**Kick-off: assistive arm for powered wheelchairs**

Our customers are firms that adapt powered wheelchairs to one user at a time. They want a lightweight six-axis assistive arm with a gripper, so that people with weak arms can eat, drink, open doors and press switches. We plan 60 a year. It is a premium product: safety and reliability come before cost.

**Targets**
- Reach 900 mm from the shoulder axis to the fingertips, with a 1 kg payload anywhere in that reach.
- At most 6 kg on the chair.
- Joint barrels at most 100 mm in diameter, seals included, to fit beside an armrest.
- A quarter turn of the base, shoulder or elbow within 3 s.
- Return to a taught point within 2 mm.
- Base, forearm and hand turn without end, so the user never has to unwind them. No cable runs outside.
- Hold a 1 kg object up to 85 mm across, and keep hold of it if power fails. A helper must then be able to open the hand.
- Without power the loaded arm may sink, but no faster than 10 degrees a second.
- Each joint senses when the arm pushes against the user.
- Works in rain and after spilled drinks.

**Given interfaces**
- Chair bracket: four M6 bolts on a 60 mm circle and a 25 mm centring boss.
- Supply: 24 V from the chair's battery (19 to 30 V), fused at 5 A in the control box.
- EtherCAT from the same box. Power and network each arrive on an M8 connector.

The control box, joystick and bracket are separate products. The adapting firm fits the arm in its own workshop and must be able to exchange a single joint there, without sending the arm back.

Processes and suppliers are open.

## Design

### What a full cup at 900 mm asks

I set the lengths from the shoulder axis outward at 380, 73, 205, 78 and 175 mm, 911 mm to the fingertips. With the arm level, 1 kg there loads the shoulder with 9.81 × 0.911 = 8.9 N m. I estimate the arm beyond that axis at 3.4 kg, centred 0.495 m out, which adds 16.5 N m. The shoulder must hold 25.4 N m.

The elbow sees 5.2 N m from the payload and about 5.4 N m from 2.2 kg at 0.25 m, so 10.6 N m. The wrist bend sees about 3.6 N m. The base axis is vertical and lifts nothing, but its bearing takes the whole tilting moment.

### Motors in the joints

Motors in the base would lighten the arm. But the elbow's 10.6 N m on an 80 mm pulley pulls 265 N in a belt, and that belt would have to pass a base that turns without end. So each joint gets its own motor and gear in one module, which a workshop can also exchange.

Backlash rules out ordinary planetary gears: 0.1 degree at the shoulder is 1.6 mm at the fingertips, most of the 2 mm allowed. I choose strain wave gears with flat cups and frameless motors.

Two module sizes cover six joints. The large one is 75 mm across, for base, shoulder and elbow; the small one is 62 mm, for forearm roll, wrist and hand. A small gear and motor weigh 88 g less than a large set, at the end where mass costs most.

- Large: 0.25 N m × 100 × 0.65 = 16 N m, with a gear rated 16. I rate the joint at 12 N m.
- Small: 0.1 N m × 100 × 0.65 = 6.5 N m, with a gear rated 5.4. I rate the joint at 5 N m.

A crossed roller bearing carries each output. At the base, 2 × 25.4 N m / 55.5 mm is 0.92 kN, against 3.2 kN static.

The modules' housings, carriers and drums are turned from 7075 aluminium. Twelve M2 screws hold the large module's carrier by friction: 12 × 1.09 kN × 0.15 × 23 mm = 45 N m, against a peak of 37. A pilot centres each such joint and one hardened pin clocks it.

### A shoulder with twice the torque

The large module falls far short of 25.4 N m. A bigger barrel would fit within 100 mm, but it needs its own housing, bearing, sockets and rubber mould for 60 joints a year. I keep the large housing and fit the next gear size, 70 mm across, at 160:1.

With the usual drum round it, that gear would need 74.4 mm, and the upper arm opens only 73.8 mm behind its seat. So the gear lies the other way up: the flexspline stands still and the circular spline turns with the output. The ratio becomes 161, and the joint gives 0.25 × 161 × 0.65 = 26 N m.

At 50 degrees a second this motor turns at 140 rad/s. The standard winding, 0.21 N m/A, would make 29.5 V there, more than the nominal 24 V. A winding of 0.14 N m/A makes 19.7 V.

### Turning without end, with nothing outside

Cable coiled through hollow shafts allows only a few turns. Instead, a flat brush ring and a flat track ring lie face to face in the 4.4 mm split of every joint, with six tracks for power and two data pairs. They add little length and leave the shafts solid.

The 5 A fuse must be the weakest link. Each pole has two AWG 24 cores, two 4 A plug ways and, in each of two brush blocks, three gold wires rated 6 A. The four kinds of plug differ in ways or pitch, so none fits another's socket.

### Long links cast, skewed ones sintered

The forearm narrows to about 24 × 32 mm. In sintered nylon (1.7 GPa), lifting 1 kg would lower the fingertips about 4.5 mm through the waist alone; in aluminium it is 0.1 mm. Carbon laminate would be lighter still, but every link would need a mould and bonded metal sockets, and the mass limit doesn't demand it.

Shoulder housing, upper arm and forearm are therefore sand castings in A356-T6 with walls of 3.3 to 3.6 mm and their sockets bored in. The upper arm is a beam 22 mm thick. Its outer face is open for the harness, tied across by three 32 mm bridges and closed by a stuck-on acrylic cover.

Elbow and wrist join two skewed barrels, which leaves a pattern no parting plane. They are short, so they are sintered in PA12, 3 mm thick and up to 3 mm more inside the bend. They are bonded on aluminium sockets, with a snap bead and seven keys in case the bond fails.

### A hand that holds without power

Two opposed fingers let an off-centre bottle swing about the line between them. I use a thumb against two fingers 24.5 mm apart.

A 16 mm gear motor turns an M6 × 1 screw through two equal spur gears. The screw draws a crosshead down, and steel rods pull on a bronze crank in each finger. Crank and finger form a parallelogram, so the tips stay parallel up to 96 mm apart.

At 230 N of thrust the tips press with 230 × 9.6 / (2 × 41) = 27 N when shut, and with about 43 N wide open. Thread friction (about 0.17) exceeds the lead (0.06), so the object stays held. A helper pulls a plug in the palm and turns the screw with a 2 mm hex key. An object drawn against the palm covers that plug, so the key must reach the screw from the hand's flank instead. How it turns the screw from there has to be worked out, and may widen the hand.

### Touch, power loss and water

Strain gauges sit on a waist in each input housing, 1.2 mm thick on the large module. There 12 N m gives about 46 microstrain for a bridge amplifier to read.

Brakes would add mass and length to six joints. Instead, a relay in each joint shorts the windings when power goes, and the arm sinks against its own motors.

An EPDM ring covers each split. It grips one side, and its greased lip runs on the other. In the hand, a floor separates the wet finger drive from the electronics, and four drains empty it.

### Building and exchanging joints

Modules are built and run in on the bench. The arm then grows outward from the base: plug in a module, seat it and drive its six radial screws, then seat the next link on it, drive six more and let the rubber ring go over both rows. To exchange a joint, push the ring aside, take out both rows of screws and unplug the leads, which are to have 60 mm to spare (not drawn yet).

### Check against the brief

- Reach: met, 911 mm against 900.
- 1 kg at full reach: holding is met, at 25.4 / 161 = 0.16 of the motor's 0.25 N m; lifting, at 25.4 of 26 N m, is to be tested. This is the thinnest margin in the arm; it rests on estimated masses and gear efficiency and leaves out the drag of the seals and the weight of the sensor and key drive that the hand still lacks. If the full sum passes 26 N m, the shoulder needs a stronger motor.
- Mass: met, about 5 kg against 6; the hand's missing parts can't use that 1 kg, as the shoulder's 0.6 N m to spare carries only about 70 g there.
- Barrels: met, 87 and 73 mm over the rings, of 100.
- Quarter turn: 1.8 s of 3, plus acceleration, at 24 V. At 19 V the large joints can't reach full speed under load: the speed left has to be worked out from the windings' resistance, then tested.
- Return within 2 mm: to be tested, with the nylon elbow and wrist as the likely source of error; their creep has to be worked out.
- Endless base, forearm and hand, no outside cable: met, by slip rings without stops.
- Grip: 85 mm met, with 96 mm of opening. Holding without power: by calculation the screw can't run back; the thrust that 1 kg needs is to be tested. Release without power: not met while an object covers the palm.
- Sinking: estimated at 5 degrees a second against 10, to be tested.
- Contact sensing: the smallest push that the gauges can tell from load and seal drag must be worked out, then tested.
- Rain and spills: to be tested, once the hatch, the status light's hole, the seam between the hand's shell and collar, and the base sleeve have seals, which the model lacks.
- Bracket: met, four M6 on 60 mm and a 25 mm recess.
- Supply and network: the M8 inlets are in; the boards' circuits for 19 to 30 V aren't yet, and EtherCAT through the slip rings is to be tested.
- Joint exchange in the workshop: twelve screws and the plugs, but not shown until the leads' spare loops are drawn and fit.
- Cost: not costed.

I accept two more weak spots. The shoulder has four turned pieces of its own. And without brakes the arm can't hold a pose when power is off; the brief allows that up to 10 degrees a second, still to be shown.

A third I can't accept. With thread friction of 0.12 instead of 0.17, the motor at its current limit pulls the crosshead with 350 N. Three quarters open, a grip can then press with 350 × 15.3 / (2 × 40.1) = 67 N at a fingertip, and with more at the finger's root or where one finger alone meets resistance, so the motor's current limit matters for safety. A waterproof force sensor at the screw's upper thrust bearing must also stop the motor at the thrust that 1 kg needs; that thrust, and what it does to a finger caught at the root, has to be tested.

The model that follows has neither this sensor, nor room for it, nor the key's way in from the flank. No arm should go to a user before both are in.

design.py (build123d, millimetres) builds the pieces and their assembly, and ends with product, the parts list, where each made piece names the folder of its shop programs. Its other words: bodies: what moves as one, the first standing still; joins: how the copies of a body hold; joints: a tree, each at 0 in the pose drawn; loops: pins that close a linkage; couples: gears, screws, belts and cables; cables: drawn only; order: each copy with the way it comes from, and how far; show: about six seconds of the product at work; stands: false if it is held, hung or bolted down; mounted: what a wall, door or bench holds; yearly: how many are made in a year; spec: the ratings, loads, sizes and flows of such a product; drives: what moves each axis; tools: tool points with their payload. Part 1 of 4:

FILE: design.py
"""Six-axis assistive arm with a three-finger gripper: 900 mm reach, 1 kg payload, 24 V."""
import functools
import math
from bisect import bisect
from types import SimpleNamespace

from build123d import *


# ---------------------------------------------------------------- axes
J1_HEIGHT = 130  # foot to the split of J1
J2_AT = (-3, 0, 95)  # each split in the frame of the link before it
J3_AT = (0, 0, 380)
J4_AT = (30, -40, 73)
J5_AT = (0, 0, 205)
J6_AT = (3, 50, 78)
BASE_TURN = -5
POSE = (40, -30, 151, 187, 41, 108)
RANGES = (None, (-120, 120), (-160, 160), None, (-108, 160), None)  # from the stretched arm; J1, J4 and J6 turn without end; J5 ends where the offset wrist nears the forearm
RING_HALF = 9  # half the gap between two shells, which a joint ring fills
LARGE_LINK, SMALL_LINK = 82, 68
SHELL_WALL, CAST_WALL = 3, 3.3  # of the sintered and of the cast links
BOSS_DEPTH = 16  # of the thick rim that a socket is bored in

# ---------------------------------------------------------------- drive modules
# A module stands on Z with its output end up and its split at z = 0
# Over their sockets the two sizes are 66 and 61 long
LARGE = SimpleNamespace(
    name="Large", d=75, link=LARGE_LINK, collar=79.6, lead_circle=62, cap_circle=62, cup=52, row=4.5, row_screw=3, waist=51.8,
    stator=50, stack=8, end_turns=4, hall=1.5, hall_bore=28.6, air_gap=35, rotor=33.8, rotor_bore=26,
    race=50, nose_bore=42, web=4.3, carrier_screw=2, carrier_circle=46, carrier_first=7.5, carrier_seat=12.5, head_pocket=5, carrier_top=16.5,
    spline=60, spline_width=5, spline_circle=54, spline_screws=8, spline_first=15, spline_screw=10, pitch_d=43.2, boss=27.2, boss_width=2, boss_circle=19.5, gear_length=12.5,
    boss_screws=8, boss_screw=4, boss_screw_length=6, boss_hole=4.5, drum_wall=4.5,
    drum=64.4, drum_bore=62.2, drum_flange=72.8, drum_circle=68.8, drum_screw=2, drum_pin=3,
    gear="strain wave reducer, flat cup component set 17, 100 to 1, 16 N m", gear_grams=(55, 15, 30),
    motor="frameless torque motor 50 x 8, bore 26, 0.21 N m per A, 0.25 N m, 24 V, Hall sensors", motor_grams=(52, 15, 22, 2),
    bearing="crossed roller bearing 50 x 61 x 5, static 3.2 kN", bearing_grams=16, rated=12, peak=37, speed=50)
SMALL = SimpleNamespace(
    name="Small", d=62, link=SMALL_LINK, collar=67.4, lead_circle=50, cap_circle=50, cup=42, row=4.2, row_screw=2.5, waist=39.4,
    stator=38, stack=6, end_turns=3, hall=1.5, hall_bore=25, air_gap=24, rotor=23.2, rotor_bore=16,
    race=40, nose_bore=34.3, web=3, carrier_screw=1.6, carrier_circle=37.2, carrier_first=0, carrier_seat=13, head_pocket=4, carrier_top=15,
    spline=50, spline_width=4.5, spline_circle=44, spline_screws=6, spline_first=15, spline_screw=8, pitch_d=35.6, boss=23, boss_width=1.6, boss_circle=17, gear_length=11,
    boss_screws=9, boss_screw=3, boss_screw_length=5, boss_hole=3.4, drum_wall=3.9,
    drum=53.8, drum_bore=52, drum_flange=60.4, drum_circle=57.2, drum_screw=1.6, drum_pin=2.5,
    gear="strain wave reducer, flat cup component set 14, 100 to 1, 5.4 N m", gear_grams=(34, 9, 17),
    motor="frameless torque motor 38 x 6, bore 16, 0.11 N m per A, 0.1 N m, 24 V, Hall sensors", motor_grams=(25, 7, 10, 1.5),
    bearing="crossed roller bearing 40 x 51 x 5, static 2.6 kN", bearing_grams=13, rated=5, peak=19, speed=70)
# J2 carries the whole arm: its large module has the next size of gear, a higher ratio, and the large motor with a faster winding.
# No drum fits round this gear, so it lies the other way up: the flexspline stands on the input side, and the circular spline turns with the output
HEAVY = SimpleNamespace(
    name="Shoulder", joint=1, ratio=160,
    spline=70, spline_width=6, spline_circle=62, spline_screws=12, spline_first=0, spline_screw=14, pitch_d=50.8, boss=32, boss_width=2, boss_circle=24, gear_length=14, pilot=16,
    boss_screws=9, boss_screw=4, boss_screw_length=8, boss_hole=4.5,
    gear="strain wave reducer, flat cup component set 20, 160 to 1, 28 N m", gear_grams=(70, 20, 40),
    motor="frameless torque motor 50 x 8, bore 26, 0.14 N m per A, 0.25 N m, 24 V, Hall sensors", motor_grams=LARGE.motor_grams, rated=26, peak=LARGE.peak, speed=LARGE.speed)
MODULES = (LARGE, LARGE, LARGE, SMALL, SMALL, SMALL)
RATIO = 100  # of the other five gears
VOLTS, FUSE = 24, 5  # the supply, and the amperes of its fuse
FIT, PILOT_FIT, GEAR_FIT = 0.03, 0.02, 0.01  # off the shaft of a pilot, of one that centres the rotor or the drum, and of one on a ground part of the gear
SOCKET_PLAY = 0.1  # off a module where it enters a link
SHAFT_PRESS, PIN_PRESS = 0.006, 0.02  # on a shaft in a ball bearing (k5), and off the reamed hole of a pin
RACE_FIT, RACE_SEAT_FIT = 0.01, 0.015  # slip fits: off the seat of the output bearing's inner ring (h6), and on the seats of its outer ring and of the circular spline (H7)
SPACER, SPACER_LAND, SPACER_PLAY = 0.5, 1.55, 0.25  # ground to suit its ring of the output bearing, which is then nipped by 0.005 at most when the faces beside it have met
SEAL_PRESS = 0.15  # a side, on the rim and on the lip of a seal
BOND = 0.05  # on the diameter of a bonded metal seat
EDGE = 0.3  # lead-in on every turned edge, and the break of a milled one
SPLIT = 2.2  # half the gap that holds the slip rings
ROW_PLACES, ROW_SCREW = 8, 6  # six radial screws of this length; the pin and the leads take the other two places
PIN, PIN_LENGTH, PIN_PROUD, PIN_SLOT = 2, 5, 2, 5.7
BAND, SOCKET_DEPTH = 11, 13.5
SOCKET_MOUTH, SOCKET_END, SOCKET_LEAD_IN = 0.3, 19, 0.6
LAP_GROOVE, LAP_BEAD, LAP_KEY = (15, 16.6, 0.5), 0.35, (4, 2)  # behind the bond of a socket: its groove (from, to, depth), the shell's bead in it, and the keys' width and height
STACK_REAR, STACK_GAP, FRONT_BEARING = -9, 0.5, 4  # the gap behind the stator takes a stack that is one lamination long
RACE_LOW, RACE_HIGH, RACE_SECTION, NOSE_END = 5.5, 10.5, 5.5, 8.5
CARRIER_SCREWS, CARRIER_SCREW = 12, 8  # they pull right over the carrier's seat, and hold 45 and 22 N m by friction (0.15)
CARRIER_PIN, CARRIER_PIN_LENGTH, CARRIER_PIN_PROUD, CARRIER_PIN_ANGLE = 2, 6, 2.5, 45  # hardened, m6 in an H7 hole, which spares the thin walls; the angle is from the first screw
RIM_RELIEF, SHIELD_FLANGE = (1.2, 1), (2.4, 0.7)  # room under the flexspline's rim, and the flange that the bearing shield stops on: on the diameter, and high
WAIST = (-0.8, 2.2)  # the thin length of the housing's tube that carries the strain gauges: 40 to 46 microstrain at the nominal torque, about 100 on J2
PLATE = 0.8  # the plate on the outer race
SHAFT, SHAFT_COLLAR, HUB, HUB_FLAT = 8, 9.4, 6, 2.5
BALL_RACE, BALL_WIDTH, BALL_LIP = 12, 3.5, 10.6  # bearing MR128
WAVE_HEIGHT, CAP_LIP = 0.6, 0.7
HUB_START, HUB_END = 0.3, 0.2  # the hub begins above the carrier and ends short of the wave generator's face
MAGNET, MAGNET_HEIGHT, MAGNET_POCKET = 6, 2, (6.1, 2.5)
DRUM_FLANGE_TOP, GEAR_PILOT, PILOT_SEAT, PILOT_IN_DRUM, PILOT_IN_GEAR = SOCKET_DEPTH, 11, 12, 3.4, 1.6
DRUM_SCREW = CARRIER_SCREW  # a module has one screw for its carrier and its drum, so that no two lengths are mixed up
DRUM_PIN_ANGLE, DRUM_PIN_LENGTH = 78.75, 8  # one hardened pin clocks the drum, and bears the peak torque even if the screws' friction (45 and 22 N m) fails
PIN_PLAY, PIN_FLOAT = 0.02, 0.2  # of a pin across and along its radial slot, so that only the pilot centres
LEADS, LEAD_ANGLES = {"Power": 2.4, "Data": 1.8, "Sensor": 1.8, "Motor": 1.8}, (168.75, 191.25)  # across each lead; where the power lead and the data lead lie
CORES, LEAD_CLEAR, CORE_BEND = {"Power": 0.95, "Data": 0.7}, 0.2, 5  # over the ETFE of a core of AWG 24 and of AWG 28; under a lead; the radius of a single core's bend
LEAD_NOTCH, LEAD_SLOT = 2.5, 5  # open to the rim, so that a lead is laid in with its plug on; the wide one also takes its potted solder joints
LAND_POCKET, LAND_WINDOW = (7, 2.2, 2), (5.4, 1.6, 0.5)  # round the track ring's solder lands, in the output ring and in the film: width, reach inward of the lands' middle, corner
LAND_POCKET_TOP, TRACK_KEY, TRACK_KEY_ANGLE, TRACK_KEY_PLAY = 4.5, 4, 348.75, 0.15  # a tab on the track ring's rim stands in a slot of the output ring's lip
MOTOR_LEAD_AT, MOTOR_LEAD_HOLE = (-10.5, -10), 6  # the flat plug of the motor's two leads passes the hole lengthwise
BOARD, RING_BOARD, BOARD_D, OUTPUT_BOARD_D, BOARD_CIRCLE, BOARD_HOLE, STANDOFF = 1, 0.8, 42, 40, 32, 2.2, 6
BOARD_PLAY, MAGNET_RING = 0.1, 1  # of a slip ring on its pilot; height of the absolute encoder's ring magnet
FILM, TRACK_FILM, CHIP_WINDOW = 0.25, 0.1, 10  # the insulating film under a board and behind the track ring, and the hole for the motor encoder
SENSOR_ANGLE, GAUGE_ANGLES, GAUGE_ARC, GAUGE_LEAD_ANGLE, GAUGE_LEAD_OUT = 258.75, (35, 215), 16, 22, 1.8  # two gauges opposite each other cancel cross force and bending
STACK_PLUG_AT, STACK_PLUG = (0, 15.5), (10.5, 4)
SOCKET_LENGTH, SOCKET_HEIGHT, SOCKET_ENDS, PLUG_HEIGHT = 4.5, 1.5, 1.5, 2  # wire-to-board sockets; the ends reach so far beyond the outer ways
WAYS = {"Sensor": (3, 1.2, 2.5), "Data": (4, 1.2, 2.5), "Power": (4, 1.7, 4), "Motor": (9, 1.2, 2.5)}  # ways, pitch, amperes a way: no plug fits the socket of another service
SOCKET_AT, SOCKET_SIDES, MOTOR_SOCKET_AT = 15.5, (4.4, -4), (-1.5, -7.5)
BRUSH_ANGLES, BRUSH_BLOCK, BRUSH_WIRE, TRACK_BAND = (90, 270), (6, 4), 0.2, 6
BRUSH_WIRES, BRUSH_PITCH = (3, 3, 1, 1, 1, 1), 0.3  # side by side on each track
TRACKS = [(-2.4, 1.2), (-0.9, 1.2), (0.3, 0.6), (1.1, 0.6), (1.9, 0.6), (2.7, 0.6)]  # place in the band and width: 24 V, return, two data pairs
for m in (LARGE, SMALL):
    m.tube = m.race + 3
    m.race_out = m.race + 2 * RACE_SECTION
    m.winding = m.stator - 3.4
    m.cap_inside = STACK_REAR - m.end_turns - m.hall - 0.5
    m.cap_end = m.cap_inside - BALL_WIDTH - WAVE_HEIGHT - CAP_LIP
    m.spline_top = m.carrier_top + m.spline_width
    m.gear_face = m.carrier_top + m.gear_length
    m.drum_step = m.spline_top + 3.6
    m.drum_top = m.gear_face + m.drum_wall
    m.output_board, m.driver_board = m.drum_top + FILM, m.cap_end - FILM
    m.main_board = m.driver_board - BOARD - STANDOFF
    m.lap = m.d + 2.4
    m.shoulder = m.d - 1.2
    m.tracks = m.tube / 2 + 0.8  # radius at which the slip ring's tracks begin
    m.magnet_bore = 2 * (m.tracks + TRACK_BAND) + 0.6
    m.output_lead_circle = m.drum_circle - 0.6
    m.track_lead_circle = m.drum_circle + 1.4
    m.key_circle = m.drum_flange - 1
    m.lands = m.output_lead_circle / 2 + 0.3  # radius at which the leads are soldered to the track ring
    m.boss_rim = min(m.collar, m.link - 1.2)
    m.pilot = GEAR_PILOT
HEAVY.carrier_top, HEAVY.spline_top, HEAVY.gear_face = 0, HEAVY.spline_width, HEAVY.gear_length  # J2's gear is drawn from the outer face of its circular spline
CUP_SEAT, CUP_CARRIER, CUP_CARRIER_TOP, CUP_CARRIER_RELIEF, CUP_CARRIER_BORE = 15, 54, 14, 0.5, 10  # J2's flexspline stands at this height, on a carrier that clears the bearing shield and the shaft
COVER_SEAT = CUP_SEAT + HEAVY.gear_length
SPLINE_SEAT, GENERATOR_FACE = COVER_SEAT - HEAVY.spline_width, COVER_SEAT - HUB_START
SPLINE_DRUM_BORE, SPLINE_LIP = 56, 2  # drum and cover each have a lip round J2's circular spline
SHAFT_RELIEF = (0.2, 1)  # off J2's long shaft beyond its front bearing, and the length of the taper that leads the bearing on
COVER_FLANGE, COVER_HUB, COVER_ROOM, COVER_POCKET = 2, 42, (53, 0.7), (20, 2.5)  # diameter and depth of the room over the wave generator, and over its screw

# ---------------------------------------------------------------- base, upper arm, rings
FOOT, FOOT_TOP, FOOT_BORE, BASE_D, BASE_BORE, BASE_SEAT, BASE_OPEN = 5, 16, 46, 75.6, 70, 70.6, 92
FOOT_ROW, FOOT_ANGLES, KEY_HOLE = 10.5, (22.5, 67.5, 112.5, -22.5, -67.5, -112.5), 7.2  # the screws between tube and foot, and the sleeve's holes over them
INLET_BOARD, INLET_BOARD_CORNER, INLET_BOARD_HOLES, INLET_SOCKET_X, INLET_SOCKET_Y = (32, 60), 10, [(0, 26.5), (0, -26.5)], 11.5, 13
FOOT_CIRCLE, FOOT_PILOT = 60, 25  # four M6 and a centring recess for the chair bracket
BASE_FLAT, FLAT_TOP, FLAT_SLOPE = 30, 80, 8
BASE_CUT = BASE_FLAT - SHELL_WALL - 0.3
SLEEVE_SCREWS = [(0, 84), (0, 68), (50, 92), (-50, 92), (125, 92), (-125, 92)]  # angle, height
INLETS = [(14, 58), (-14, 58)]  # y, z of the power and the Ethernet socket
INSET, INSET_LEDGE, INSET_PLAY = 1, 3, 0.25
INSET_ROWS = [(0, 29), (45, 24.5), (110, 19), (200, 15), (300, 12.5), (389, 11.5)]  # z, half width
ARM_TIES, TIE_WIDTH = (95, 190, 285), 32  # across the opening, under the inset
CLIP, CLIP_FOOT, CLIP_Y = (6, 3, 5), 0.8, -4  # a cable clip on each tie: the width, height and length of its opening
ARM_PINS = (30, 180)  # where the two sockets' pin slots lie, about X from +Z
RING_WALL, RING_STRETCH, RING_MARK = 2.5, 1.7, 1
RING_DOT, RING_DOT_ANGLE, RING_DOT_ROWS = (2.5, 0.4), 191, (1.5, -5)  # two shallow dots beside the large ring's zero marks
RING_GAP, RING_LIP = 0.8, 0.5  # clear of the output side's collar, and the grip of its sealing lip there

# ---------------------------------------------------------------- gripper: Z along J6, the thumb at +Y
COLLAR_TOP, COLLAR_SPIGOT, COLLAR_ROW, HAND_WALL = 42, 50, 46, 2.4
HAND_SEAM, PALM = 98, 104
HAND = [(COLLAR_TOP, 34, -34, 34, 2, 2), (51, 34, -34.5, 34.5, 2, 2), (62, 34.5, -40, 39, 2.3, 2), (76, 36, -49, 48, 2.8, 2), (88, 37, -57, 55, 3.3, 2.1),
        (HAND_SEAM, 37.5, -59, 57, 3.5, 2.2)]  # z, half width, y0, y1, fullness at the fingers and at the thumb
PALM_EDGE = 5
HAND_FLOOR, DRAIN, DRAIN_ANGLES = (50.3, 52.1), 4, (20, -40, -90, -125)  # what comes in beside the fingers stops on the floor and runs out there
DUCT, DUCT_WALL = (-28, -20), 2  # from x to x: the dry way of the leads from under the floor to the pod
MOTOR_WAY, MOTOR_SEAL = 18.5, (25, 15, 1)  # the motor's hole in the floor, and the rubber washer whose bore grips the motor there
POD_Z, POD, POD_CORNER, POD_FLOOR, POD_SEAM, POD_CROWN, POD_BLEND = 70, (52, 32), 11, -36, -43, -50, 4
POD_HOLE, POD_HOLE_AT = 1.5, (-38.5, 75)  # for the status light, in the flank on the thumb's side: x, z
HAND_BOARD, HAND_BOARD_HOLES, HAND_WINDOW = (44, 24), [(-18, 0), (18, 0)], (26, 26)
HAND_BOARD_CORNER, HAND_BOARD_HOLE = 7, 2.4
HAND_SOCKETS = {"Power": (8, 7), "Data": (-8, 7), "Motor": (0, -1)}  # under the board
PALM_SCREWS = [(17, 21), (-17, 21), (29, -21), (-29, -21)]
PALM_PAD = (58, 19)
FINGERS = [(0, 0), (12.25, 180), (-12.25, 180)]  # x and turn of the thumb and the two fingers
FINGER, FINGER_TIP, FINGER_EDGE, FORK, PAD = 19.5, 16.5, 2.2, 11.6, 1.5
KNUCKLE_LIP = 3.7  # from the knuckle, along the back of each segment: here its lip ends square, 0.9 thick or more
FINGER_DOT, FINGER_DOT_AT = 1.4, (-4, 8)  # the small hole in each finger's back: across it, and short of the knuckle
WAY_FROM, WAY_SILL, WAY_PLAY = 25, 96, 0.6  # a finger's way through the palm: where it begins, the shell's sill behind it, and its gap
PIVOT, PIVOT_PLAY, PIVOT_PRESS = 3, 0.03, 0.03  # the pins; on the reamed holes that run on one, and off those in nylon that hold one
ROOT, ROOT_R, KNUCKLE, KNUCKLE_R, TIP = (41, 95), 10, (23, 136), 5, (4.5, 175)  # y, z
CHEEK_R, HEEL = 7.5, -45  # a finger's root is cut back to clear the frame, round to this angle
LINK_OFFSET = (-6.5, 1)  # link and finger are a parallelogram, so the tips stay parallel all the way
LINK_ROOT, LINK_TIP = ((y + LINK_OFFSET[0], z + LINK_OFFSET[1]) for y, z in (ROOT, KNUCKLE))
LINK_THICK, LINK_EYES, EAR_R = 3, (3.5, 2.5, 3), 3.8  # radii at the link's root, tip and tail, and of the fingertip's ear
TAIL, TAIL_ANGLE, OPENING = 14, 58, 65  # the lever on each link, and the swing that opens the tips to 96 mm
ROD, ROD_AT, ROD_THICK, ROD_R, ROD_PLAY = 16, 30, 2, 2.8, 0.2  # two rods draw each lever down to the crosshead
TAIL_PIN, TAIL_PIN_OPEN = ((LINK_ROOT[0] - TAIL * math.cos(math.radians(angle)), LINK_ROOT[1] - TAIL * math.sin(math.radians(angle))) for angle in (TAIL_ANGLE, TAIL_ANGLE - OPENING))
ROD_PIN, ROD_PIN_OPEN = ((ROD_AT, z - math.sqrt(ROD ** 2 - (ROD_AT - y) ** 2)) for y, z in (TAIL_PIN, TAIL_PIN_OPEN))
STROKE = ROD_PIN_OPEN[1] - ROD_PIN[1]
SHUT = 0.2
PROXIMAL_FACE, DISTAL_FACE, TIP_FACE = [(25, 106), (15.8, 125)], [(12, 141), (2.2, 160)], [(2.2, 160), (2.2, TIP[1])]  # where the pads lie
FRAME_LOW, FRAME_HIGH, FRAME_BAR, TONGUE, FRAME_SHOULDER = 91, 99, (64, 26), 11, (20, 30.8)  # a shoulder's width and reach
LINK_SLOT, ROD_WINDOW = 3.6, (16.5, 30, 9.2)  # in the frame; from, to, width
CROSSHEAD, CROSSHEAD_TOP, CROSSHEAD_BAR, CROSSHEAD_ARM = 10, 4.4, (-11, 5), 7  # its top lies over the rods' pins
CROSSHEAD_EAR, CROSSHEAD_BLEND = (23, 33), 3  # from, to: here an arm is as thin as a link, between the rods
POST, POST_PLAY, GUIDE_POST_AT, TIE_POST_AT = 5, 0.2, (-7.5, -7.5), (8.5, 8.5)
BEARING_PLATE, BEARING_PLATE_TOP, BEARING_PLATE_R, BEARING_PLATE_EAR = 6, 59.5, 9, 4.5
THRUST_BEARING, THRUST_SEAT, BUSH = (4, 10, 4), 2.5, (7, 3)  # thrust ball bearing F4-10M at each end of the thread, and behind it a sintered bush to ISO 2795
THREAD_LOW, THREAD_HIGH = BEARING_PLATE_TOP - THRUST_SEAT + THRUST_BEARING[2], FRAME_LOW + THRUST_SEAT - THRUST_BEARING[2]
HAND_MOTOR, HAND_MOTOR_X, HAND_MOTOR_BOSS, HAND_MOTOR_HOLES, HAND_MOTOR_CLEAR = (16, 55.5), 17, 7, 6.5, 0.6  # beside the spindle
GEAR_MODULE, GEAR_TEETH, GEAR_WIDTH, GEAR_HUB, GEAR_Z = 0.5, 34, 2, (6.5, 2.5), 99.25  # the two wheels between them
HAND_MOTOR_SHAFT, GEAR_FLAT = 3, 0.5  # and the depth of the flat on both shafts
GEAR_ROOM, GEAR_WALL = 1, 2.5  # round and over the wheels; the wall shuts them in and stands the palm on the frame
SPINDLE, SPINDLE_PITCH = 6, 1
END_PLAY = 0.2  # of the spindle between its thrust bearings, so that the bearing plate's screws never nip them
RELEASE_KEY, RELEASE_DEPTH, RELEASE_HOLE, PLUG_HEAD = 2, 3, 4, 7  # without power, a hex key in the spindle's end opens the hand, clockwise; a plug in the palm's pad covers it
GRIP_THRUST, GRIP_PEAK = 230, 350  # the first at 0.145 N m and friction 0.15: 27 N between the tips when shut, 42 N when half open; the second at the board's limit of 0.165 N m and friction 0.1

# ---------------------------------------------------------------- skin
# A link is a barrel about X blended into a neck along Z.
# barrels: z of the axis, x of the open face, x of the back, diameter, loss of radius at the back, crown, edge blend
# neck rows: z, x0, x1, y0, y1, fullness (2 is an ellipse)
# shelf: the neck passes flat under the joint ring, so that the pattern draws
# doubler: where the wall is thickest, how far that reaches, and how much it adds
# sections, from mouth to mouth: a point x, y, z inside the bend, how far in their middle lies, their bend about Y and their tilt about X
SHOULDER = dict(
    barrels=[(95, 6, 46, 82, 3, 3, 16)], blend=8, shelf=True, wall=3.6,
    neck=[(9, -41, 41, -41, 41, 2), (18, -41, 41, -41, 41, 2), (27, -39, 41, -40, 40, 2), (36, -29, 42, -38, 38, 2.1), (44, -13, 42, -35, 35, 2.2),
          (51, 6, 43, -33, 33, 2.4), (62, 11, 44, -32, 32, 2.6), (80, 14, 44, -32, 32, 2.6), (100, 18, 38, -20, 20, 2)],
    sections=[(-41, 0, 9, 41, 0, 0), (-41, 0, 18, 41, 0, 0), (-22, 0, 28, 41, 1, 0), (-27, 0, 37, 32, 3, 0), (-6, 0, 46, 30, 7, 0),
              (5, 0, 50, 25, 22, 0), (7, 0, 52, 33, 49, 0), (7, 0, 53, 38, 66, 0), (7, 0, 54, 48, 78, 0), (6, 0, 54, 41, 90, 0)])
ELBOW = dict(
    barrels=[(0, 9, 49, 82, 6, 2, 12)], blend=8, doubler=((16, -8, 44), 42, 3),
    neck=[(-16, 22, 40, -20, 10, 2), (0, 14, 47, -41, 16, 2.4), (16, 9, 52, -57, 14, 2.4), (31, 3, 58, -69, 5, 2.3), (43, -3, 62, -74, -3, 2.1), (55, -4, 64, -74, -6, 2), (64, -4, 64, -74, -6, 2)],
    sections=[(-4, -40, 64, 34, 0, 0), (-4, -40, 55, 34, 0, 6), (-2, -38, 46, 22, 0, 18), (7, -32, 38, 52, -4, 31), (11, -26, 35, 26, -17, 34),
              (10, -24, 35, 32, -41, 35), (10, -24, 34, 41, -58, 37), (10, -23, 34, 41, -71, 37), (9, -24, 34, 41, -90, 35)])
FOREARM = dict(
    barrels=[(205, -9, -35, 68, 1, 1, 10)], blend=10,
    neck=[(9, -34, 34, -34, 34, 2), (20, -34, 34, -34, 34, 2), (31, -32, 32, -33, 33, 2), (46, -29, 20, -28, 28, 2), (65, -27, 9, -21, 21, 2), (85, -25, 2, -17, 17, 2),
          (115, -25, -1, -16, 16, 2.1), (145, -27, -5, -18, 18, 2.2), (170, -31, -10, -23, 23, 2.4), (195, -32, -13, -27, 27, 2.5), (212, -30, -17, -18, 18, 2)],
    sections=[(34, 0, 9, 34, 180, 0), (34, 0, 20, 34, 180, 0), (32, 0, 32, 33, 180, 0), (21, 0, 47, 26, 180, 0), (9, 0, 66, 18, 180, 0), (1, 0, 90, 13, 180, 0), (-2, 0, 120, 12, 180, 0), (-6, 0, 146, 12, 176, 0),
              (-9, 0, 160, 14, 160, 0), (-11, 0, 166, 19, 132, 0), (-12, 0, 169, 29, 113, 0), (-11, 0, 171, 34, 101, 0), (-9, 0, 171, 34, 90, 0)])
WRIST = dict(
    barrels=[(0, 9, 38, 68, 2, 1, 9)], blend=6, doubler=((12, 16, 34), 36, 3),
    neck=[(-6, 17, 31, -5, 18, 2), (8, 13, 33, 0, 37, 2.3), (24, 9, 33, 8, 53, 2.3), (36, -5, 34, 14, 68, 2.2), (47, -23, 36, 16, 79, 2.1), (58, -31, 37, 16, 84, 2), (69, -31, 37, 16, 84, 2)],
    sections=[(-31, 50, 69, 34, 0, 0), (-31, 50, 60, 34, 0, -4), (-18, 49, 50, 38, 4, -12), (-12, 44, 41, 21, 7, -21), (-10, 35, 33, 19, 8, -28),
              (9, 25, 28, 17, -28, -41), (11, 24, 26, 26, -56, -42), (10, 23, 27, 32, -65, -42), (10, 23, 25, 35, -74, -42), (9, 23, 25, 34, -90, -42)])
ARM_OUT, ARM_IN, ARM_PARTING = -43, -21, -34  # outer face, inner face and widest line of the upper arm
UPPER_ARM = dict(
    barrels=[(0, -9, -60, 82, 0, 0, 0), (380, -9, -60, 82, 0, 0, 0)], blend=6, passes=2, flat=(ARM_OUT, 10), draft=(ARM_PARTING, 0.02),
    neck=[(-12, -38, -24, -20, 20, 3), (8, -48, ARM_IN, -35, 35, 3), (40, -49, ARM_IN, -39, 39, 3), (100, -49, ARM_IN, -37, 37, 3), (200, -49, ARM_IN, -35, 35, 3),
          (290, -49, ARM_IN, -37, 37, 3), (340, -49, ARM_IN, -39, 39, 3), (372, -48, ARM_IN, -35, 35, 3), (392, -38, -24, -20, 20, 3)],
    sections=[(-9, 0, 41, 41, 270, 0), (-12, 0, 41, 41, 260, 0), (-14, 0, 42, 40, 250, 0), (-16, 0, 43, 29, 242, 0), (-18, 0, 46, 17, 221, 0), (-19, 0, 62, 12, 189, 0), (-19, 0, 115, 12, 180, 0), (-19, 0, 190, 12, 180, 0),
              (-19, 0, 265, 12, 180, 0), (-19, 0, 318, 12, 171, 0), (-18, 0, 334, 17, 139, 0), (-16, 0, 337, 29, 118, 0), (-14, 0, 338, 40, 110, 0), (-12, 0, 339, 41, 100, 0), (-9, 0, 339, 41, 90, 0)])


def through(rows, at):
    """The row at a value of its first column, on smooth curves that never overshoot the rows."""
    at = min(max(at, rows[0][0]), rows[-1][0])
    k = min(bisect(rows, at, key=lambda row: row[0]), len(rows) - 1) - 1
    rate = lambda i, c: (rows[i + 1][c] - rows[i][c]) / (rows[i + 1][0] - rows[i][0])

    def slope(i, c):
        p, q = rate(max(i - 1, 0), c), rate(min(i, len(rows) - 2), c)
        return 2 * p * q / (p + q) if p * q > 0 else 0

    h = rows[k + 1][0] - rows[k][0]
    t = (at - rows[k][0]) / h
    return [(1 + 2 * t) * (1 - t) ** 2 * rows[k][c] + t * t * (3 - 2 * t) * rows[k + 1][c] + t * (1 - t) * h * ((1 - t) * slope(k, c) - t * slope(k + 1, c))
            for c in range(1, len(rows[0]))]


def blended(a, b, size):
    """The nearer of two surfaces, with a round blend where they meet."""
    return min(a, b) - max(size - abs(a - b), 0) ** 2 / (4 * size) if size > 0 else min(a, b)


def outside(link, x, y, z):
    """About how far a point lies outside a link's skin."""
    if "table" not in link:
        link["table"] = [through(link["neck"], link["neck"][0][0] + k / 20) for k in range(20 * (link["neck"][-1][0] - link["neck"][0][0]) + 1)]
    x0, x1, y0, y1, n = link["table"][min(max(round(20 * (z - link["neck"][0][0])), 0), len(link["table"]) - 1)]
    a, b = (x1 - x0) / 2, (y1 - y0) / 2
    gap = ((abs((x - x0 - a) / a) ** n + abs((y - y0 - b) / b) ** n) ** (1 / n) - 1) * min(a, b)
    gap += max(link["neck"][0][0] - z - 1, z - link["neck"][-1][0] - 1, 0)
    for height, face, back, d, taper, crown, edge in link["barrels"]:
        length, r = abs(back - face), math.hypot(y, z - height)
        deep = (x - face) * math.copysign(1, back - face)
        side = r - d / 2 + taper * (max(deep - 8, 0) / (length - 8)) ** 2
        end = deep - length + crown * (2 * r / d) ** 2
        barrel = max(-blended(-side, -end, edge), -deep - 1)
        below = abs(z - height) if link.get("shelf") else r
        gap = -blended(-gap, -blended(2.5 - deep, d / 2 + 5 - below, 4), 4)  # the neck keeps clear of the joint ring
        gap = blended(gap, barrel, link["blend"] * min(max(deep / 8, 0), 1))
    if "flat" in link:
        (face, edge), (parting, slope) = link["flat"], link["draft"]
        gap = -blended(slope * (-RING_HALF - max(x, parting)) - gap, x - face, edge)
    return gap


def skin_point(link, middle, way):
    """Where a ray from inside meets the skin."""
    (x, y, z), (u, v, w), near = middle, way, 0
    gap = lambda reach: outside(link, x + u * reach, y + v * reach, z + w * reach)
    while gap(far := near + max(-0.6 * gap(near), 1.5)) < 0:
        near = far
    for _ in range(3):
        a, b = gap(near), gap(far)
        hit = near + (far - near) * a / (a - b) if a != b else near
        near, far = (hit, far) if gap(hit) < 0 else (near, hit)
    return x + u * hit, y + v * hit, z + w * hit


def skin_normal(link, p):
    x, y, z = p
    return Vector([outside(link, x + u, y + v, z + w) - outside(link, x - u, y - v, z - w) for u, v, w in ((1, 0, 0), (0, 1, 0), (0, 0, 1))]).normalized()


def skin_sections(link, around=44):
    """Points round each section, evenly spaced along the skin."""
    rows, sections = [(k, *row) for k, row in enumerate(link["sections"])], []
    for k in range(3 * len(rows) - 2):
        x, y, z, depth, bend, tilt = through(rows, k / 3)
        out = Vector(math.cos(math.radians(bend)), 0, math.sin(math.radians(bend))).rotate(Axis.X, tilt)
        middle, axes = tuple(Vector(x, y, z) + out * depth), list(zip(Vector(0, 1, 0).rotate(Axis.X, tilt), out))
        ray = lambda turn: skin_point(link, middle, [a * math.sin(turn) - b * math.cos(turn) for a, b in axes])
        turns = [2 * math.pi * i / 96 for i in range(97)]
        rough, run = [ray(turn) for turn in turns], [0]
        for a, b in zip(rough, rough[1:]):
            run.append(run[-1] + math.dist(a, b))
        by_length = list(zip(run, turns))
        sections.append([Vector(ray(through(by_length, run[-1] * i / around)[0])) for i in range(around)])
    return sections


def evened(grid):
    """Each point of a grid of sections, drawn toward its four neighbours; the two mouths stay."""
    inner = [[p * 0.3 + (a[i] + c[i]) * 0.25 + (b[i - 1] + b[(i + 1) % len(b)]) * 0.1 for i, p in enumerate(b)] for a, b, c in zip(grid, grid[1:], grid[2:])]
    return [grid[0], *inner, grid[-1]]


def onto_skin(link, p):
    normal, gap = skin_normal(link, p), outside(link, *p)
    return p - normal * (gap / max(2 * (outside(link, *(p + normal / 2)) - gap), 0.5))


def outline(points):
    """A smooth closed curve through points, in two halves."""
    count, edges = len(points), []
    way = lambda k: (points[(k + 1) % count] - points[k - 1]) * (2 / 3) - (points[(k + 2) % count] - points[k - 2]) / 12
    for first in (0, count // 2):
        half = [points[(first + k) % count] for k in range(count // 2 + 1)]
        draft = (half[0] - half[-1]).normalized() * 0.01  # each half leans in a little from the seam
        edges.append(Edge.make_spline(half, [way(first) - draft, way((first + count // 2) % count) - draft], parameters=list(range(len(half))), scale=False))
    return Wire(edges)


def lofted(sections):
    return Solid.make_loft([outline(points) for points in sections])


def skin(link, wall):
    """A link's outer body, and the room inside its wall, which runs 1 mm past both mouths."""
    sections = skin_sections(link)
    for _ in range(link.get("passes", 10)):
        sections[1:-1] = [[onto_skin(link, p) for p in points] for points in evened(sections)[1:-1]]
    normals = [[skin_normal(link, p) for p in points] for points in sections]
    for end in (0, -1):
        middle = sum(sections[end], Vector()) / len(sections[end])
        normals[end] = [(p - middle).normalized() for p in sections[end]]
    centre, reach, extra = link.get("doubler", ((0, 0, 0), 1, 0))
    for _ in range(3):
        normals = evened(normals)
    thickness = lambda p: wall + extra * max(1 - ((p - centre).length / reach) ** 2, 0) ** 2
    rooms = [[p - normal.normalized() * thickness(p) for p, normal in zip(*row)] for row in zip(sections, normals)]
    for _ in range(2 if extra else 0):
        rooms = evened(rooms)
    for end, inner in ((0, 1), (-1, -2)):
        axis = normals[end][0].cross(normals[end][11]).normalized()
        past = axis * math.copysign(1, axis.dot(sum(sections[end], Vector()) - sum(sections[inner], Vector())))
        rooms[end] = [p + past for p in rooms[end]]
    return lofted(sections), lofted(rooms)


# ---------------------------------------------------------------- features that many pieces share
PITCH = {1.6: 0.35, 2: 0.4, 2.5: 0.45, 3: 0.5, 4: 0.7, 6: 1}
CLEARANCE = {1.6: 1.8, 2: 2.2, 2.5: 2.8, 3: 3.3}
CAP_HEAD = {1.6: (3, 1.5), 2: (3.8, 1.5), 2.5: (4.5, 2), 3: (5.5, 2.5), 4: (7, 3)}  # ISO 4762: head, key
FLAT_HEAD = {2: (4.48, 1.3), 2.5: (5.6, 1.5), 3: (6.72, 2)}  # ISO 10642: head, key
UP, DOWN = (Align.CENTER, Align.CENTER, Align.MIN), (Align.CENTER, Align.CENTER, Align.MAX)
OVER = Rot(180, 0, 0)


def broken(profile, size=EDGE):
    """A counter-clockwise (r, z) profile with its outside corners chamfered."""
    points = []
    for a, b, c in zip(profile[-1:] + profile[:-1], profile, profile[1:] + profile[:1]):
        before, after = math.dist(a, b), math.dist(b, c)
        if b[0] and (b[0] - a[0]) * (c[1] - b[1]) - (b[1] - a[1]) * (c[0] - b[0]) > 0.9 * before * after:
            cut = min(size, round(before * 0.35, 2), round(after * 0.35, 2))
            points += [(b[0] + (p[0] - b[0]) * cut / length, b[1] + (p[1] - b[1]) * cut / length) for p, length in ((a, before), (c, after))]
        else:
            points.append(b)
    return points


def stepped(outside_steps, bore_steps=()):
    """The profile of a round piece from its steps (diameter, z from, z to), listed upward."""
    up = [(d / 2, z) for d, *ends in outside_steps for z in ends]
    down = [(d / 2, z) for d, *ends in bore_steps or [(0, up[0][1], up[-1][1])] for z in ends]
    return broken(up + down[::-1])


def section(profile):
    with BuildSketch(Plane.XZ) as sketch:
        Polygon(*profile, align=None)
    return sketch.sketch


def turned(profile, holes=()):
    with BuildPart() as piece:
        revolve(section(profile), Axis.Z)
        drill(holes)
    return piece.part


def groove(d, low, high, depth):
    add(Solid.revolve(Face(Wire.make_polygon([(r, 0, z) for r, z in ((d / 2 - depth, low), (d / 2 + 1, low), (d / 2 + 1, high), (d / 2 - depth, high))])), 360, Axis.Z), mode=Mode.SUBTRACT)


def open_slots(circle, angles, width, low, high, outward=True):
    """Slots from a circle out through the rim, or in through the bore."""
    with BuildSketch(Plane.XY.offset(low)) as slots:
        with Locations(*round_about(circle + (12 if outward else -12), 0, angles)):
            SlotCenterToCenter(12, width)
    return extrude(slots.sketch, amount=high - low, mode=Mode.PRIVATE)


def ring(outer, inner, low, high):
    return turned(stepped([(outer, low, high)], [(inner, low, high)]))


def round_about(d, z, angles):
    return [Rot(0, 0, angle) * Pos(d / 2, 0, z) for angle in angles]


def spaced(count, first=0):
    return [first + 360 * k / count for k in range(count)]


def radial(d, z, angles):
    return [place * Rot(0, 90, 0) for place in round_about(d, z, angles)]


def plain(places, d, depth, sink=0, blind=False, ream=False):
    """Holes that run down -Z of their places."""
    return [SimpleNamespace(place=place, d=d, depth=depth, sink=sink, blind=blind, ream=ream, tap=0, thread=0) for place in places]


def tapped(places, size, thread, blind=False):
    depth = thread + 1.5 * PITCH[size] + 0.05 if blind else thread
    return [SimpleNamespace(place=place, d=size - PITCH[size], depth=depth, sink=0, blind=blind, ream=False, tap=size, thread=thread) for place in places]


def sunk(places, size, depth):
    return plain(places, CLEARANCE[size], depth, sink=FLAT_HEAD[size][0])


def drill(holes):
    cutters = []
    for hole in holes:
        r = hole.d / 2
        mouth = [(hole.sink / 2, 0.5), (hole.sink / 2, 0), (r, r - hole.sink / 2)] if hole.sink else [(hole.tap / 2 or r, 0.5)]
        thread = [(hole.tap / 2, -hole.thread)] + [(r, -hole.thread)] * hole.blind if hole.tap else []
        end = [(r, -hole.depth), (0, -hole.depth - 0.6 * r)] if hole.blind else [(r, -hole.depth)] * (not hole.tap) + [(0, -hole.depth)]
        outline_of = Face(Wire.make_polygon([(x, 0, z) for x, z in [(0, 0.5), *mouth, *thread, *end]]))
        cutters.append(Solid.revolve(outline_of, 360, Axis.Z).moved(hole.place))
    if cutters:
        add(cutters, mode=Mode.SUBTRACT)


# ---------------------------------------------------------------- standard parts
def make_screw(head, d, length, key, key_top, key_depth):
    with BuildPart() as screw:
        revolve(section([(0, -length), (d / 2, -length), *head, (0, head[-1][1])]), Axis.Z)
        with BuildSketch(Plane.XY.offset(key_top)):
            RegularPolygon(key / 2, 6, major_radius=False)
        extrude(amount=-key_depth, mode=Mode.SUBTRACT)
    return screw.part


def make_cap_screw(d, length):
    head, key = CAP_HEAD[d]
    return make_screw([(d / 2, 0), (head / 2, 0), (head / 2, d)], d, length, key, d, 0.55 * d)


def make_flat_screw(d, length):
    head, key = FLAT_HEAD[d]
    return make_screw([(d / 2, (d - head) / 2), (head / 2, 0)], d, length, key, 0, 0.44 * d)


def make_button_screw(length):
    return make_screw([(1.5, 0), (2.85, 0), (2.85, 0.25), (2.6, 0.66), (2, 1.25), (1.25, 1.65)], 3, length, 2, 1.65, 1.1)


def make_flange_screw(length):
    """M3 to DIN 921. Its wide head bears on the wave generator's face, beyond the lead-in of the bore."""
    head, height, slot, slot_depth = 8, 1.8, 0.8, 0.9
    with BuildPart() as screw:
        Cylinder(head / 2, height, align=UP)
        chamfer(screw.edges().sort_by(Axis.Z)[-1], EDGE)
        Cylinder(1.5, length, align=DOWN)
        with Locations((0, 0, height)):
            Box(head, slot, slot_depth, align=DOWN, mode=Mode.SUBTRACT)
    return screw.part


def make_tapping_screw():
    with BuildPart() as screw:
        revolve(section([(0, -6.5), (0.2, -6.5), (1.1, -4.7), (1.1, 0), (2.1, 0), (2.1, 1), (1.4, 1.8), (0, 1.8)]), Axis.Z)
        with Locations(Pos(0, 0, 1.8), Pos(0, 0, 1.8) * Rot(0, 0, 90)):
            Box(2, 0.45, 1.6, mode=Mode.SUBTRACT)
    return screw.part


def make_dowel(d, length):
    return turned(broken([(0, 0), (d / 2, 0), (d / 2, length), (0, length)], d / 10))


def make_insert(d, length):
    return turned([(d / 2, -length), (d / 2 + 0.5, -length), (d / 2 + 0.5, 0), (d / 2, 0)])


def make_standoff():
    with BuildPart() as standoff:
        with BuildSketch():
            RegularPolygon(2, 6, major_radius=False)
        extrude(amount=STANDOFF)
        Cylinder(1, 4, align=DOWN)
        with Locations((0, 0, STANDOFF)):
            Hole(1, 3.5)
    return standoff.part


def make_race(bore, outer, width, inner):
    """One ring of a rolling bearing, with its half of the rolling elements"""
    middle = (bore + outer) / 2
    land = (outer - bore) / 8
    if inner:
        return turned(stepped([(middle - land, 0, 0.3), (middle - 0.06, 0.3, width - 0.3), (middle - land, width - 0.3, width)], [(bore, 0, width)]))
    return turned(stepped([(outer, 0, width)], [(middle + land, 0, 0.3), (middle, 0.3, width - 0.3), (middle + land, width - 0.3, width)]))


def make_wave_washer():
    with BuildPart() as washer:
        revolve(section([(5.25, 0), (5.85, 0), (5.85, WAVE_HEIGHT), (5.25, WAVE_HEIGHT)]), Axis.Z)
    return washer.part

def make_inlet(pins):
    """M8 panel connector to IEC 61076-2-104 with solder cups. Power comes in on pins and Ethernet on sockets, so the two leads can't be swapped."""
    front = [(4, 3), (4, 11), (2.8, 11), (2.8, 4), (0, 4)] if pins else [(4, 3), (4, -4), (2.7, -4), (2.7, 2.5), (0, 2.5)]
    with BuildPart() as inlet:
        revolve(section(broken([(0, -12), (5, -12), (5, 0), (6.5, 0), (6.5, 3), *front])), Axis.Z)
        with Locations((0, 0, -12)), GridLocations(2.47, 2.47, 2, 2):
            Cylinder(0.7, 3, align=DOWN)
        with Locations((0, 0, front[-1][1])), GridLocations(2.47, 2.47, 2, 2):
            if pins:
                Cylinder(0.5, 6, align=UP)
            else:
                Hole(0.52, 7)
        with Locations((0, 2.7, 4 if pins else -4)):  # key, or keyway
            Box(0.9, 0.7, 6.6, align=UP, mode=Mode.ADD if pins else Mode.SUBTRACT)
    return inlet.part


def make_inlet_nut():
    with BuildPart() as nut:
        with BuildSketch():
            RegularPolygon(6, 6, major_radius=False)
            Circle(5, mode=Mode.SUBTRACT)
        extrude(amount=2.5)
    return nut.part


# ---------------------------------------------------------------- pieces of a drive module
INPUT_LEADS = (*LEAD_ANGLES, SENSOR_ANGLE)
ROW_ANGLES = [angle for angle in spaced(ROW_PLACES) if angle % 180]
BETWEEN_ROWS = spaced(ROW_PLACES, 180 / ROW_PLACES)
CAP_ANGLES, BOARD_ANGLES, OUTPUT_BOARD_ANGLES = (22.5, 112.5, 213.75, 292.5), (50, 130, 285), (90, 270)  # the cap fits one way only


def row_holes(m, z):
    grip = ROW_SCREW - (m.collar - m.d) / 2
    return (tapped(radial(m.d, z, ROW_ANGLES), m.row_screw, round(grip + 1.6 * PITCH[m.row_screw], 1), blind=True)
            + plain(radial(m.d, z, [0]), PIN - PIN_PRESS, PIN_LENGTH - PIN_PROUD + 0.8, blind=True, ream=True))


def carrier_angles(m):
    return spaced(CARRIER_SCREWS, m.carrier_first)


def carrier_pin_angle(m):
    return m.carrier_first + CARRIER_PIN_ANGLE


PIN_SLOT_FLOOR = NOSE_END - CARRIER_PIN_PROUD - 0.3


def input_housing_profile(m):
    """Its nose is open, so that the wave generator goes in last, from the rear and in sight of the teeth."""
    stack_front = STACK_REAR + m.stack
    return stepped([(m.d - SOCKET_PLAY, -BAND, -SPLIT), (m.tube, -SPLIT, RACE_LOW), (m.race - RACE_FIT, RACE_LOW, NOSE_END)],
                   [(m.stator + BOND, -BAND, stack_front), (m.stator - 0.6, stack_front, m.web), (m.nose_bore, m.web, NOSE_END)])


def input_housing_holes(m):
    on_nose = round_about(m.carrier_circle, NOSE_END, carrier_angles(m))
    return ((tapped(on_nose, m.carrier_screw, NOSE_END - m.web) if m is LARGE else tapped(on_nose, m.carrier_screw, 4.1, blind=True))
            + tapped([place * OVER for place in round_about(m.cap_circle, -BAND, CAP_ANGLES)], 2, 4.2, blind=True)
            + row_holes(m, -m.row))


def make_input_housing(m):
    with BuildPart() as housing:
        revolve(section(input_housing_profile(m)), Axis.Z)
        groove(m.tube, *WAIST, (m.tube - m.waist) / 2)
        add(open_slots(m.lead_circle, INPUT_LEADS, LEAD_SLOT, -BAND, -SPLIT), mode=Mode.SUBTRACT)
        add(open_slots(m.nose_bore - 2, [carrier_pin_angle(m)], CARRIER_PIN + PIN_PLAY, PIN_SLOT_FLOOR, NOSE_END), mode=Mode.SUBTRACT)
        drill(input_housing_holes(m))
    return housing.part


def shield_profile(m):
    low, lip = m.web - SHIELD_FLANGE[1], FRONT_BEARING + BALL_WIDTH
    return stepped([(m.nose_bore + SHIELD_FLANGE[0], low, m.web), (m.nose_bore - PILOT_FIT, m.web, NOSE_END)], [(BALL_RACE + PILOT_FIT, low, lip), (BALL_LIP, lip, NOSE_END)])


def make_shield(m):
    """Carries the rotor's front bearing, and shuts the nose between grease and motor; the wave washer presses it on its flange."""
    return turned(shield_profile(m))


def spacer_outline(m, inner):
    bore = m.race / 2 + SPACER_PLAY if inner else m.race_out / 2 - SPACER_PLAY - SPACER_LAND
    with BuildSketch() as plan:
        Circle(bore + SPACER_LAND)
        Circle(bore, mode=Mode.SUBTRACT)
    return plan.sketch


def make_spacer(m, inner):
    with BuildPart() as spacer:
        extrude(spacer_outline(m, inner), amount=SPACER)
    return spacer.part


def rear_cap_profile(m):
    lip, spigot = m.cap_end + CAP_LIP, STACK_REAR - STACK_GAP
    cup = [(BOARD_D, m.cap_end, m.cap_inside - 1.5), (m.cup, m.cap_inside - 1.5, -SOCKET_DEPTH)] if m.cup > BOARD_D else [(m.cup, m.cap_end, -SOCKET_DEPTH)]
    return stepped([*cup, (m.d - 0.2, -SOCKET_DEPTH, -BAND), (m.stator + BOND - PILOT_FIT, -BAND, spigot)],
                   [(BALL_LIP, m.cap_end, lip), (BALL_RACE + PILOT_FIT, lip, m.cap_inside), (m.winding + 1.2, m.cap_inside, spigot)])


def rear_cap_holes(m):
    floor = m.cap_inside - m.cap_end
    return (tapped([place * OVER for place in round_about(BOARD_CIRCLE, m.cap_end, BOARD_ANGLES)], 2, floor)
            + plain([Pos(*MOTOR_LEAD_AT, m.cap_end) * OVER], MOTOR_LEAD_HOLE, floor)
            + plain([place * OVER for place in round_about(m.cap_circle, -SOCKET_DEPTH, CAP_ANGLES)], CLEARANCE[2], SOCKET_DEPTH - BAND))


def make_rear_cap(m):
    with BuildPart() as cap:
        revolve(section(rear_cap_profile(m)), Axis.Z)
        add(open_slots(m.lead_circle, INPUT_LEADS, LEAD_NOTCH, -SOCKET_DEPTH, -BAND), mode=Mode.SUBTRACT)
        drill(rear_cap_holes(m))
    return cap.part


LIP_END, TRACK_SEAT = SPLIT - RING_BOARD - MAGNET_RING, SPLIT + TRACK_FILM
KEY_SLOT_FLOOR = TRACK_SEAT + 0.2


def output_ring_profile(m):
    """Its lower lip centres the track ring and the ring magnet, its upper one the drum. Its face is level with the bearing, so that race plate and drum lie solid on it."""
    return stepped([(m.d - SOCKET_PLAY, LIP_END, SOCKET_DEPTH)],
                   [(m.drum_flange, LIP_END, TRACK_SEAT), (m.tube + 4, TRACK_SEAT, RACE_LOW - SPACER), (m.race_out + RACE_SEAT_FIT, RACE_LOW - SPACER, RACE_HIGH),
                    (m.drum_flange, RACE_HIGH, SOCKET_DEPTH)])


def output_ring_holes(m):
    thick = RACE_HIGH - TRACK_SEAT
    return (tapped(round_about(m.drum_circle, RACE_HIGH, BETWEEN_ROWS), m.drum_screw, thick) + row_holes(m, m.row)
            + plain(round_about(m.drum_circle, RACE_HIGH, [DRUM_PIN_ANGLE]), m.drum_pin - PIN_PRESS, thick, ream=True))


def round_lands(m, width, reach, corner):
    """Room round the solder lands of both leads, open to the rim."""
    with BuildSketch() as room:
        with Locations(*round_about(2 * (m.lands - reach), 0, LEAD_ANGLES)):
            RectangleRounded(12, width, corner, align=(Align.MIN, Align.CENTER))
    return room.sketch


def make_output_ring(m):
    with BuildPart() as output_ring:
        revolve(section(output_ring_profile(m)), Axis.Z)
        add(open_slots(m.track_lead_circle, LEAD_ANGLES, LEAD_SLOT, LIP_END, SOCKET_DEPTH), mode=Mode.SUBTRACT)
        extrude(round_lands(m, *LAND_POCKET), amount=LAND_POCKET_TOP, mode=Mode.SUBTRACT)
        add(open_slots(m.key_circle, [TRACK_KEY_ANGLE], TRACK_KEY, LIP_END, KEY_SLOT_FLOOR), mode=Mode.SUBTRACT)
        drill(output_ring_holes(m))
    return output_ring.part


def race_plate_outline(m):
    """A ring with notches for the drum's screws and pin and for the leads."""
    notches = ([(angle, m.drum_circle, CLEARANCE[m.drum_screw] + 0.2) for angle in BETWEEN_ROWS] + [(DRUM_PIN_ANGLE, m.drum_circle, m.drum_pin + 0.3)]
               + [(angle, m.output_lead_circle, LEAD_NOTCH) for angle in LEAD_ANGLES])
    with BuildSketch() as plan:
        Circle(m.drum_flange / 2 - 0.2)
        Circle(m.race_out / 2 - 1.2, mode=Mode.SUBTRACT)
        for angle, circle, width in notches:
            with Locations(Rot(0, 0, angle) * Pos(circle / 2 + 2, 0)):
                SlotCenterToCenter(4, width, mode=Mode.SUBTRACT)
    return plan.sketch


def make_race_plate(m):
    with BuildPart() as plate:
        extrude(race_plate_outline(m), amount=PLATE)
    return plate.part


def carrier_profile(m):
    """Centred in the output bearing, and seated face to face on the housing's nose; the wave generator passes through it."""
    on_spacer, over_plate, relief, lip = RACE_HIGH + SPACER, RACE_HIGH + PLATE + 0.5, m.carrier_top - RIM_RELIEF[1], m.carrier_top + 2
    return stepped([(m.race - RACE_FIT, NOSE_END, on_spacer), (m.race_out - 3.1, on_spacer, over_plate), (m.spline + 1.5, over_plate, lip)],
                   [(m.nose_bore, NOSE_END, relief), (m.pitch_d + RIM_RELIEF[0], relief, m.carrier_top), (m.spline + RACE_SEAT_FIT, m.carrier_top, lip)])


def spline_places(m, z):
    return round_about(m.spline_circle, z, spaced(m.spline_screws, m.spline_first))


def carrier_seat_holes(m):
    return (plain(round_about(m.carrier_circle, m.carrier_seat, carrier_angles(m)), CLEARANCE[m.carrier_screw], m.carrier_seat - NOSE_END)
            + plain([round_about(m.carrier_circle, NOSE_END, [carrier_pin_angle(m)])[0] * OVER], CARRIER_PIN, CARRIER_PIN_LENGTH - CARRIER_PIN_PROUD + 0.8, blind=True, ream=True))


def carrier_holes(m):
    return tapped(spline_places(m, m.carrier_top), 3, m.carrier_top - RACE_HIGH - SPACER) + carrier_seat_holes(m)


def make_carrier(m):
    with BuildPart() as carrier:
        revolve(section(carrier_profile(m)), Axis.Z)
        add(open_slots(m.carrier_circle, carrier_angles(m), m.head_pocket, m.carrier_seat, m.carrier_top, outward=False), mode=Mode.SUBTRACT)
        drill(carrier_holes(m))
    return carrier.part


def boss_places(m, z):
    return round_about(m.boss_circle, z, spaced(m.boss_screws))


def drum_profile(m):
    low, neck = RACE_HIGH + PLATE, m.pitch_d + 1.6
    return stepped([(m.drum_flange - PILOT_FIT, low, DRUM_FLANGE_TOP), (m.drum, DRUM_FLANGE_TOP, m.drum_step + 1.6), (neck + 3.2, m.drum_step + 1.6, m.drum_top)],
                   [(m.drum_bore, low, m.drum_step), (neck, m.drum_step, m.gear_face), (PILOT_SEAT, m.gear_face, m.drum_top)])


def drum_holes(m):
    flange = DRUM_FLANGE_TOP - RACE_HIGH - PLATE
    return (tapped(boss_places(m, m.drum_top), m.boss_screw, m.drum_wall) + tapped(round_about(BOARD_CIRCLE, m.drum_top, OUTPUT_BOARD_ANGLES), 2, m.drum_wall)
            + plain(round_about(m.drum_circle, DRUM_FLANGE_TOP, BETWEEN_ROWS), CLEARANCE[m.drum_screw], flange))


def make_drum(m):
    with BuildPart() as drum:
        revolve(section(drum_profile(m)), Axis.Z)
        add(open_slots(m.output_lead_circle, LEAD_ANGLES, LEAD_NOTCH, RACE_HIGH, DRUM_FLANGE_TOP), mode=Mode.SUBTRACT)
        add(open_slots(m.drum_circle - 2 * PIN_FLOAT, [DRUM_PIN_ANGLE], m.drum_pin + PIN_PLAY, RACE_HIGH, DRUM_FLANGE_TOP), mode=Mode.SUBTRACT)
        drill(drum_holes(m))
    return drum.part


def gear_pilot_profile():
    return stepped([(GEAR_PILOT - GEAR_FIT, -PILOT_IN_GEAR, 0), (PILOT_SEAT + PIN_PRESS, 0, PILOT_IN_DRUM)])


def make_gear_pilot():
    """Pressed flush into the drum, between the flexspline's boss and the output board: centres the flexspline, and shuts the grease in."""
    return turned(gear_pilot_profile())


def cup_carrier_profile():
    """J2's carrier: centred in the output bearing and seated on the housing's nose like the others, with a hub and a pilot for the flexspline."""
    on_spacer, floor, top = RACE_HIGH + SPACER, NOSE_END + CUP_CARRIER_RELIEF, CUP_SEAT + PILOT_IN_GEAR
    return stepped([(LARGE.race - RACE_FIT, NOSE_END, on_spacer), (CUP_CARRIER, on_spacer, CUP_CARRIER_TOP), (HEAVY.boss, CUP_CARRIER_TOP, CUP_SEAT), (HEAVY.pilot - GEAR_FIT, CUP_SEAT, top)],
                   [(LARGE.nose_bore, NOSE_END, floor), (CUP_CARRIER_BORE, floor, top)])


def cup_carrier_holes():
    return tapped(boss_places(HEAVY, CUP_SEAT), HEAVY.boss_screw, CUP_SEAT - NOSE_END - CUP_CARRIER_RELIEF) + carrier_seat_holes(LARGE)


def make_cup_carrier():
    m = LARGE
    with BuildPart() as carrier:
        revolve(section(cup_carrier_profile()), Axis.Z)
        add(open_slots(m.carrier_circle, carrier_angles(m), m.head_pocket, m.carrier_seat, CUP_CARRIER_TOP), mode=Mode.SUBTRACT)
        drill(cup_carrier_holes())
    return carrier.part


SPLINE_DRUM_LOW, SPLINE_DRUM_TOP, SPLINE_PIN_SLOT_TOP = RACE_HIGH + PLATE, SPLINE_SEAT + SPLINE_LIP, DRUM_FLANGE_TOP + 0.5
COVER_LOW, COVER_FLANGE_TOP = COVER_SEAT - SPLINE_LIP, COVER_SEAT + COVER_FLANGE


def spline_drum_profile():
    """J2's drum: centred, screwed and pinned on the output ring like the others; it carries the circular spline."""
    return stepped([(LARGE.drum_flange - PILOT_FIT, SPLINE_DRUM_LOW, SPLINE_DRUM_TOP)],
                   [(SPLINE_DRUM_BORE, SPLINE_DRUM_LOW, SPLINE_SEAT), (HEAVY.spline + RACE_SEAT_FIT, SPLINE_SEAT, SPLINE_DRUM_TOP)])


def spline_drum_holes():
    return (tapped(spline_places(HEAVY, SPLINE_SEAT), 3, 6.8, blind=True)
            + plain(round_about(LARGE.drum_circle, DRUM_FLANGE_TOP, BETWEEN_ROWS), CLEARANCE[LARGE.drum_screw], DRUM_FLANGE_TOP - SPLINE_DRUM_LOW))


def make_spline_drum():
    m = LARGE
    with BuildPart() as drum:
        revolve(section(spline_drum_profile()), Axis.Z)
        add(open_slots(m.drum_circle, BETWEEN_ROWS, m.head_pocket, DRUM_FLANGE_TOP, SPLINE_DRUM_TOP), mode=Mode.SUBTRACT)
        add(open_slots(m.track_lead_circle, LEAD_ANGLES, LEAD_SLOT, SPLINE_DRUM_LOW, SPLINE_DRUM_TOP), mode=Mode.SUBTRACT)
        add(open_slots(m.drum_circle - 2 * PIN_FLOAT, [DRUM_PIN_ANGLE], m.drum_pin + PIN_PLAY, SPLINE_DRUM_LOW, SPLINE_PIN_SLOT_TOP), mode=Mode.SUBTRACT)
        drill(spline_drum_holes())
    return drum.part


def gear_cover_profile():
    """Clamps J2's circular spline on its drum, shuts the grease in, and carries the output board."""
    room, pocket = COVER_SEAT + COVER_ROOM[1], COVER_SEAT + COVER_POCKET[1]
    return stepped([(LARGE.drum_flange, COVER_LOW, COVER_FLANGE_TOP), (COVER_HUB, COVER_FLANGE_TOP, LARGE.drum_top)],
                   [(HEAVY.spline + 2 * SOCKET_PLAY, COVER_LOW, COVER_SEAT), (COVER_ROOM[0], COVER_SEAT, room), (COVER_POCKET[0], room, pocket), (0, pocket, LARGE.drum_top)])


def gear_cover_holes():
    return (plain(spline_places(HEAVY, COVER_FLANGE_TOP), CLEARANCE[3], COVER_FLANGE)
            + tapped(round_about(BOARD_CIRCLE, LARGE.drum_top, OUTPUT_BOARD_ANGLES), 2, LARGE.drum_top - COVER_SEAT - COVER_ROOM[1]))


def make_gear_cover():
    with BuildPart() as cover:
        revolve(section(gear_cover_profile()), Axis.Z)
        add(open_slots(LARGE.track_lead_circle, LEAD_ANGLES, LEAD_SLOT, COVER_LOW, COVER_FLANGE_TOP), mode=Mode.SUBTRACT)
        drill(gear_cover_holes())
    return cover.part


def hub_ends(m, heavy):
    return (SPLINE_SEAT, GENERATOR_FACE - HUB_END) if heavy else (m.carrier_top + HUB_START, m.spline_top - HUB_END)
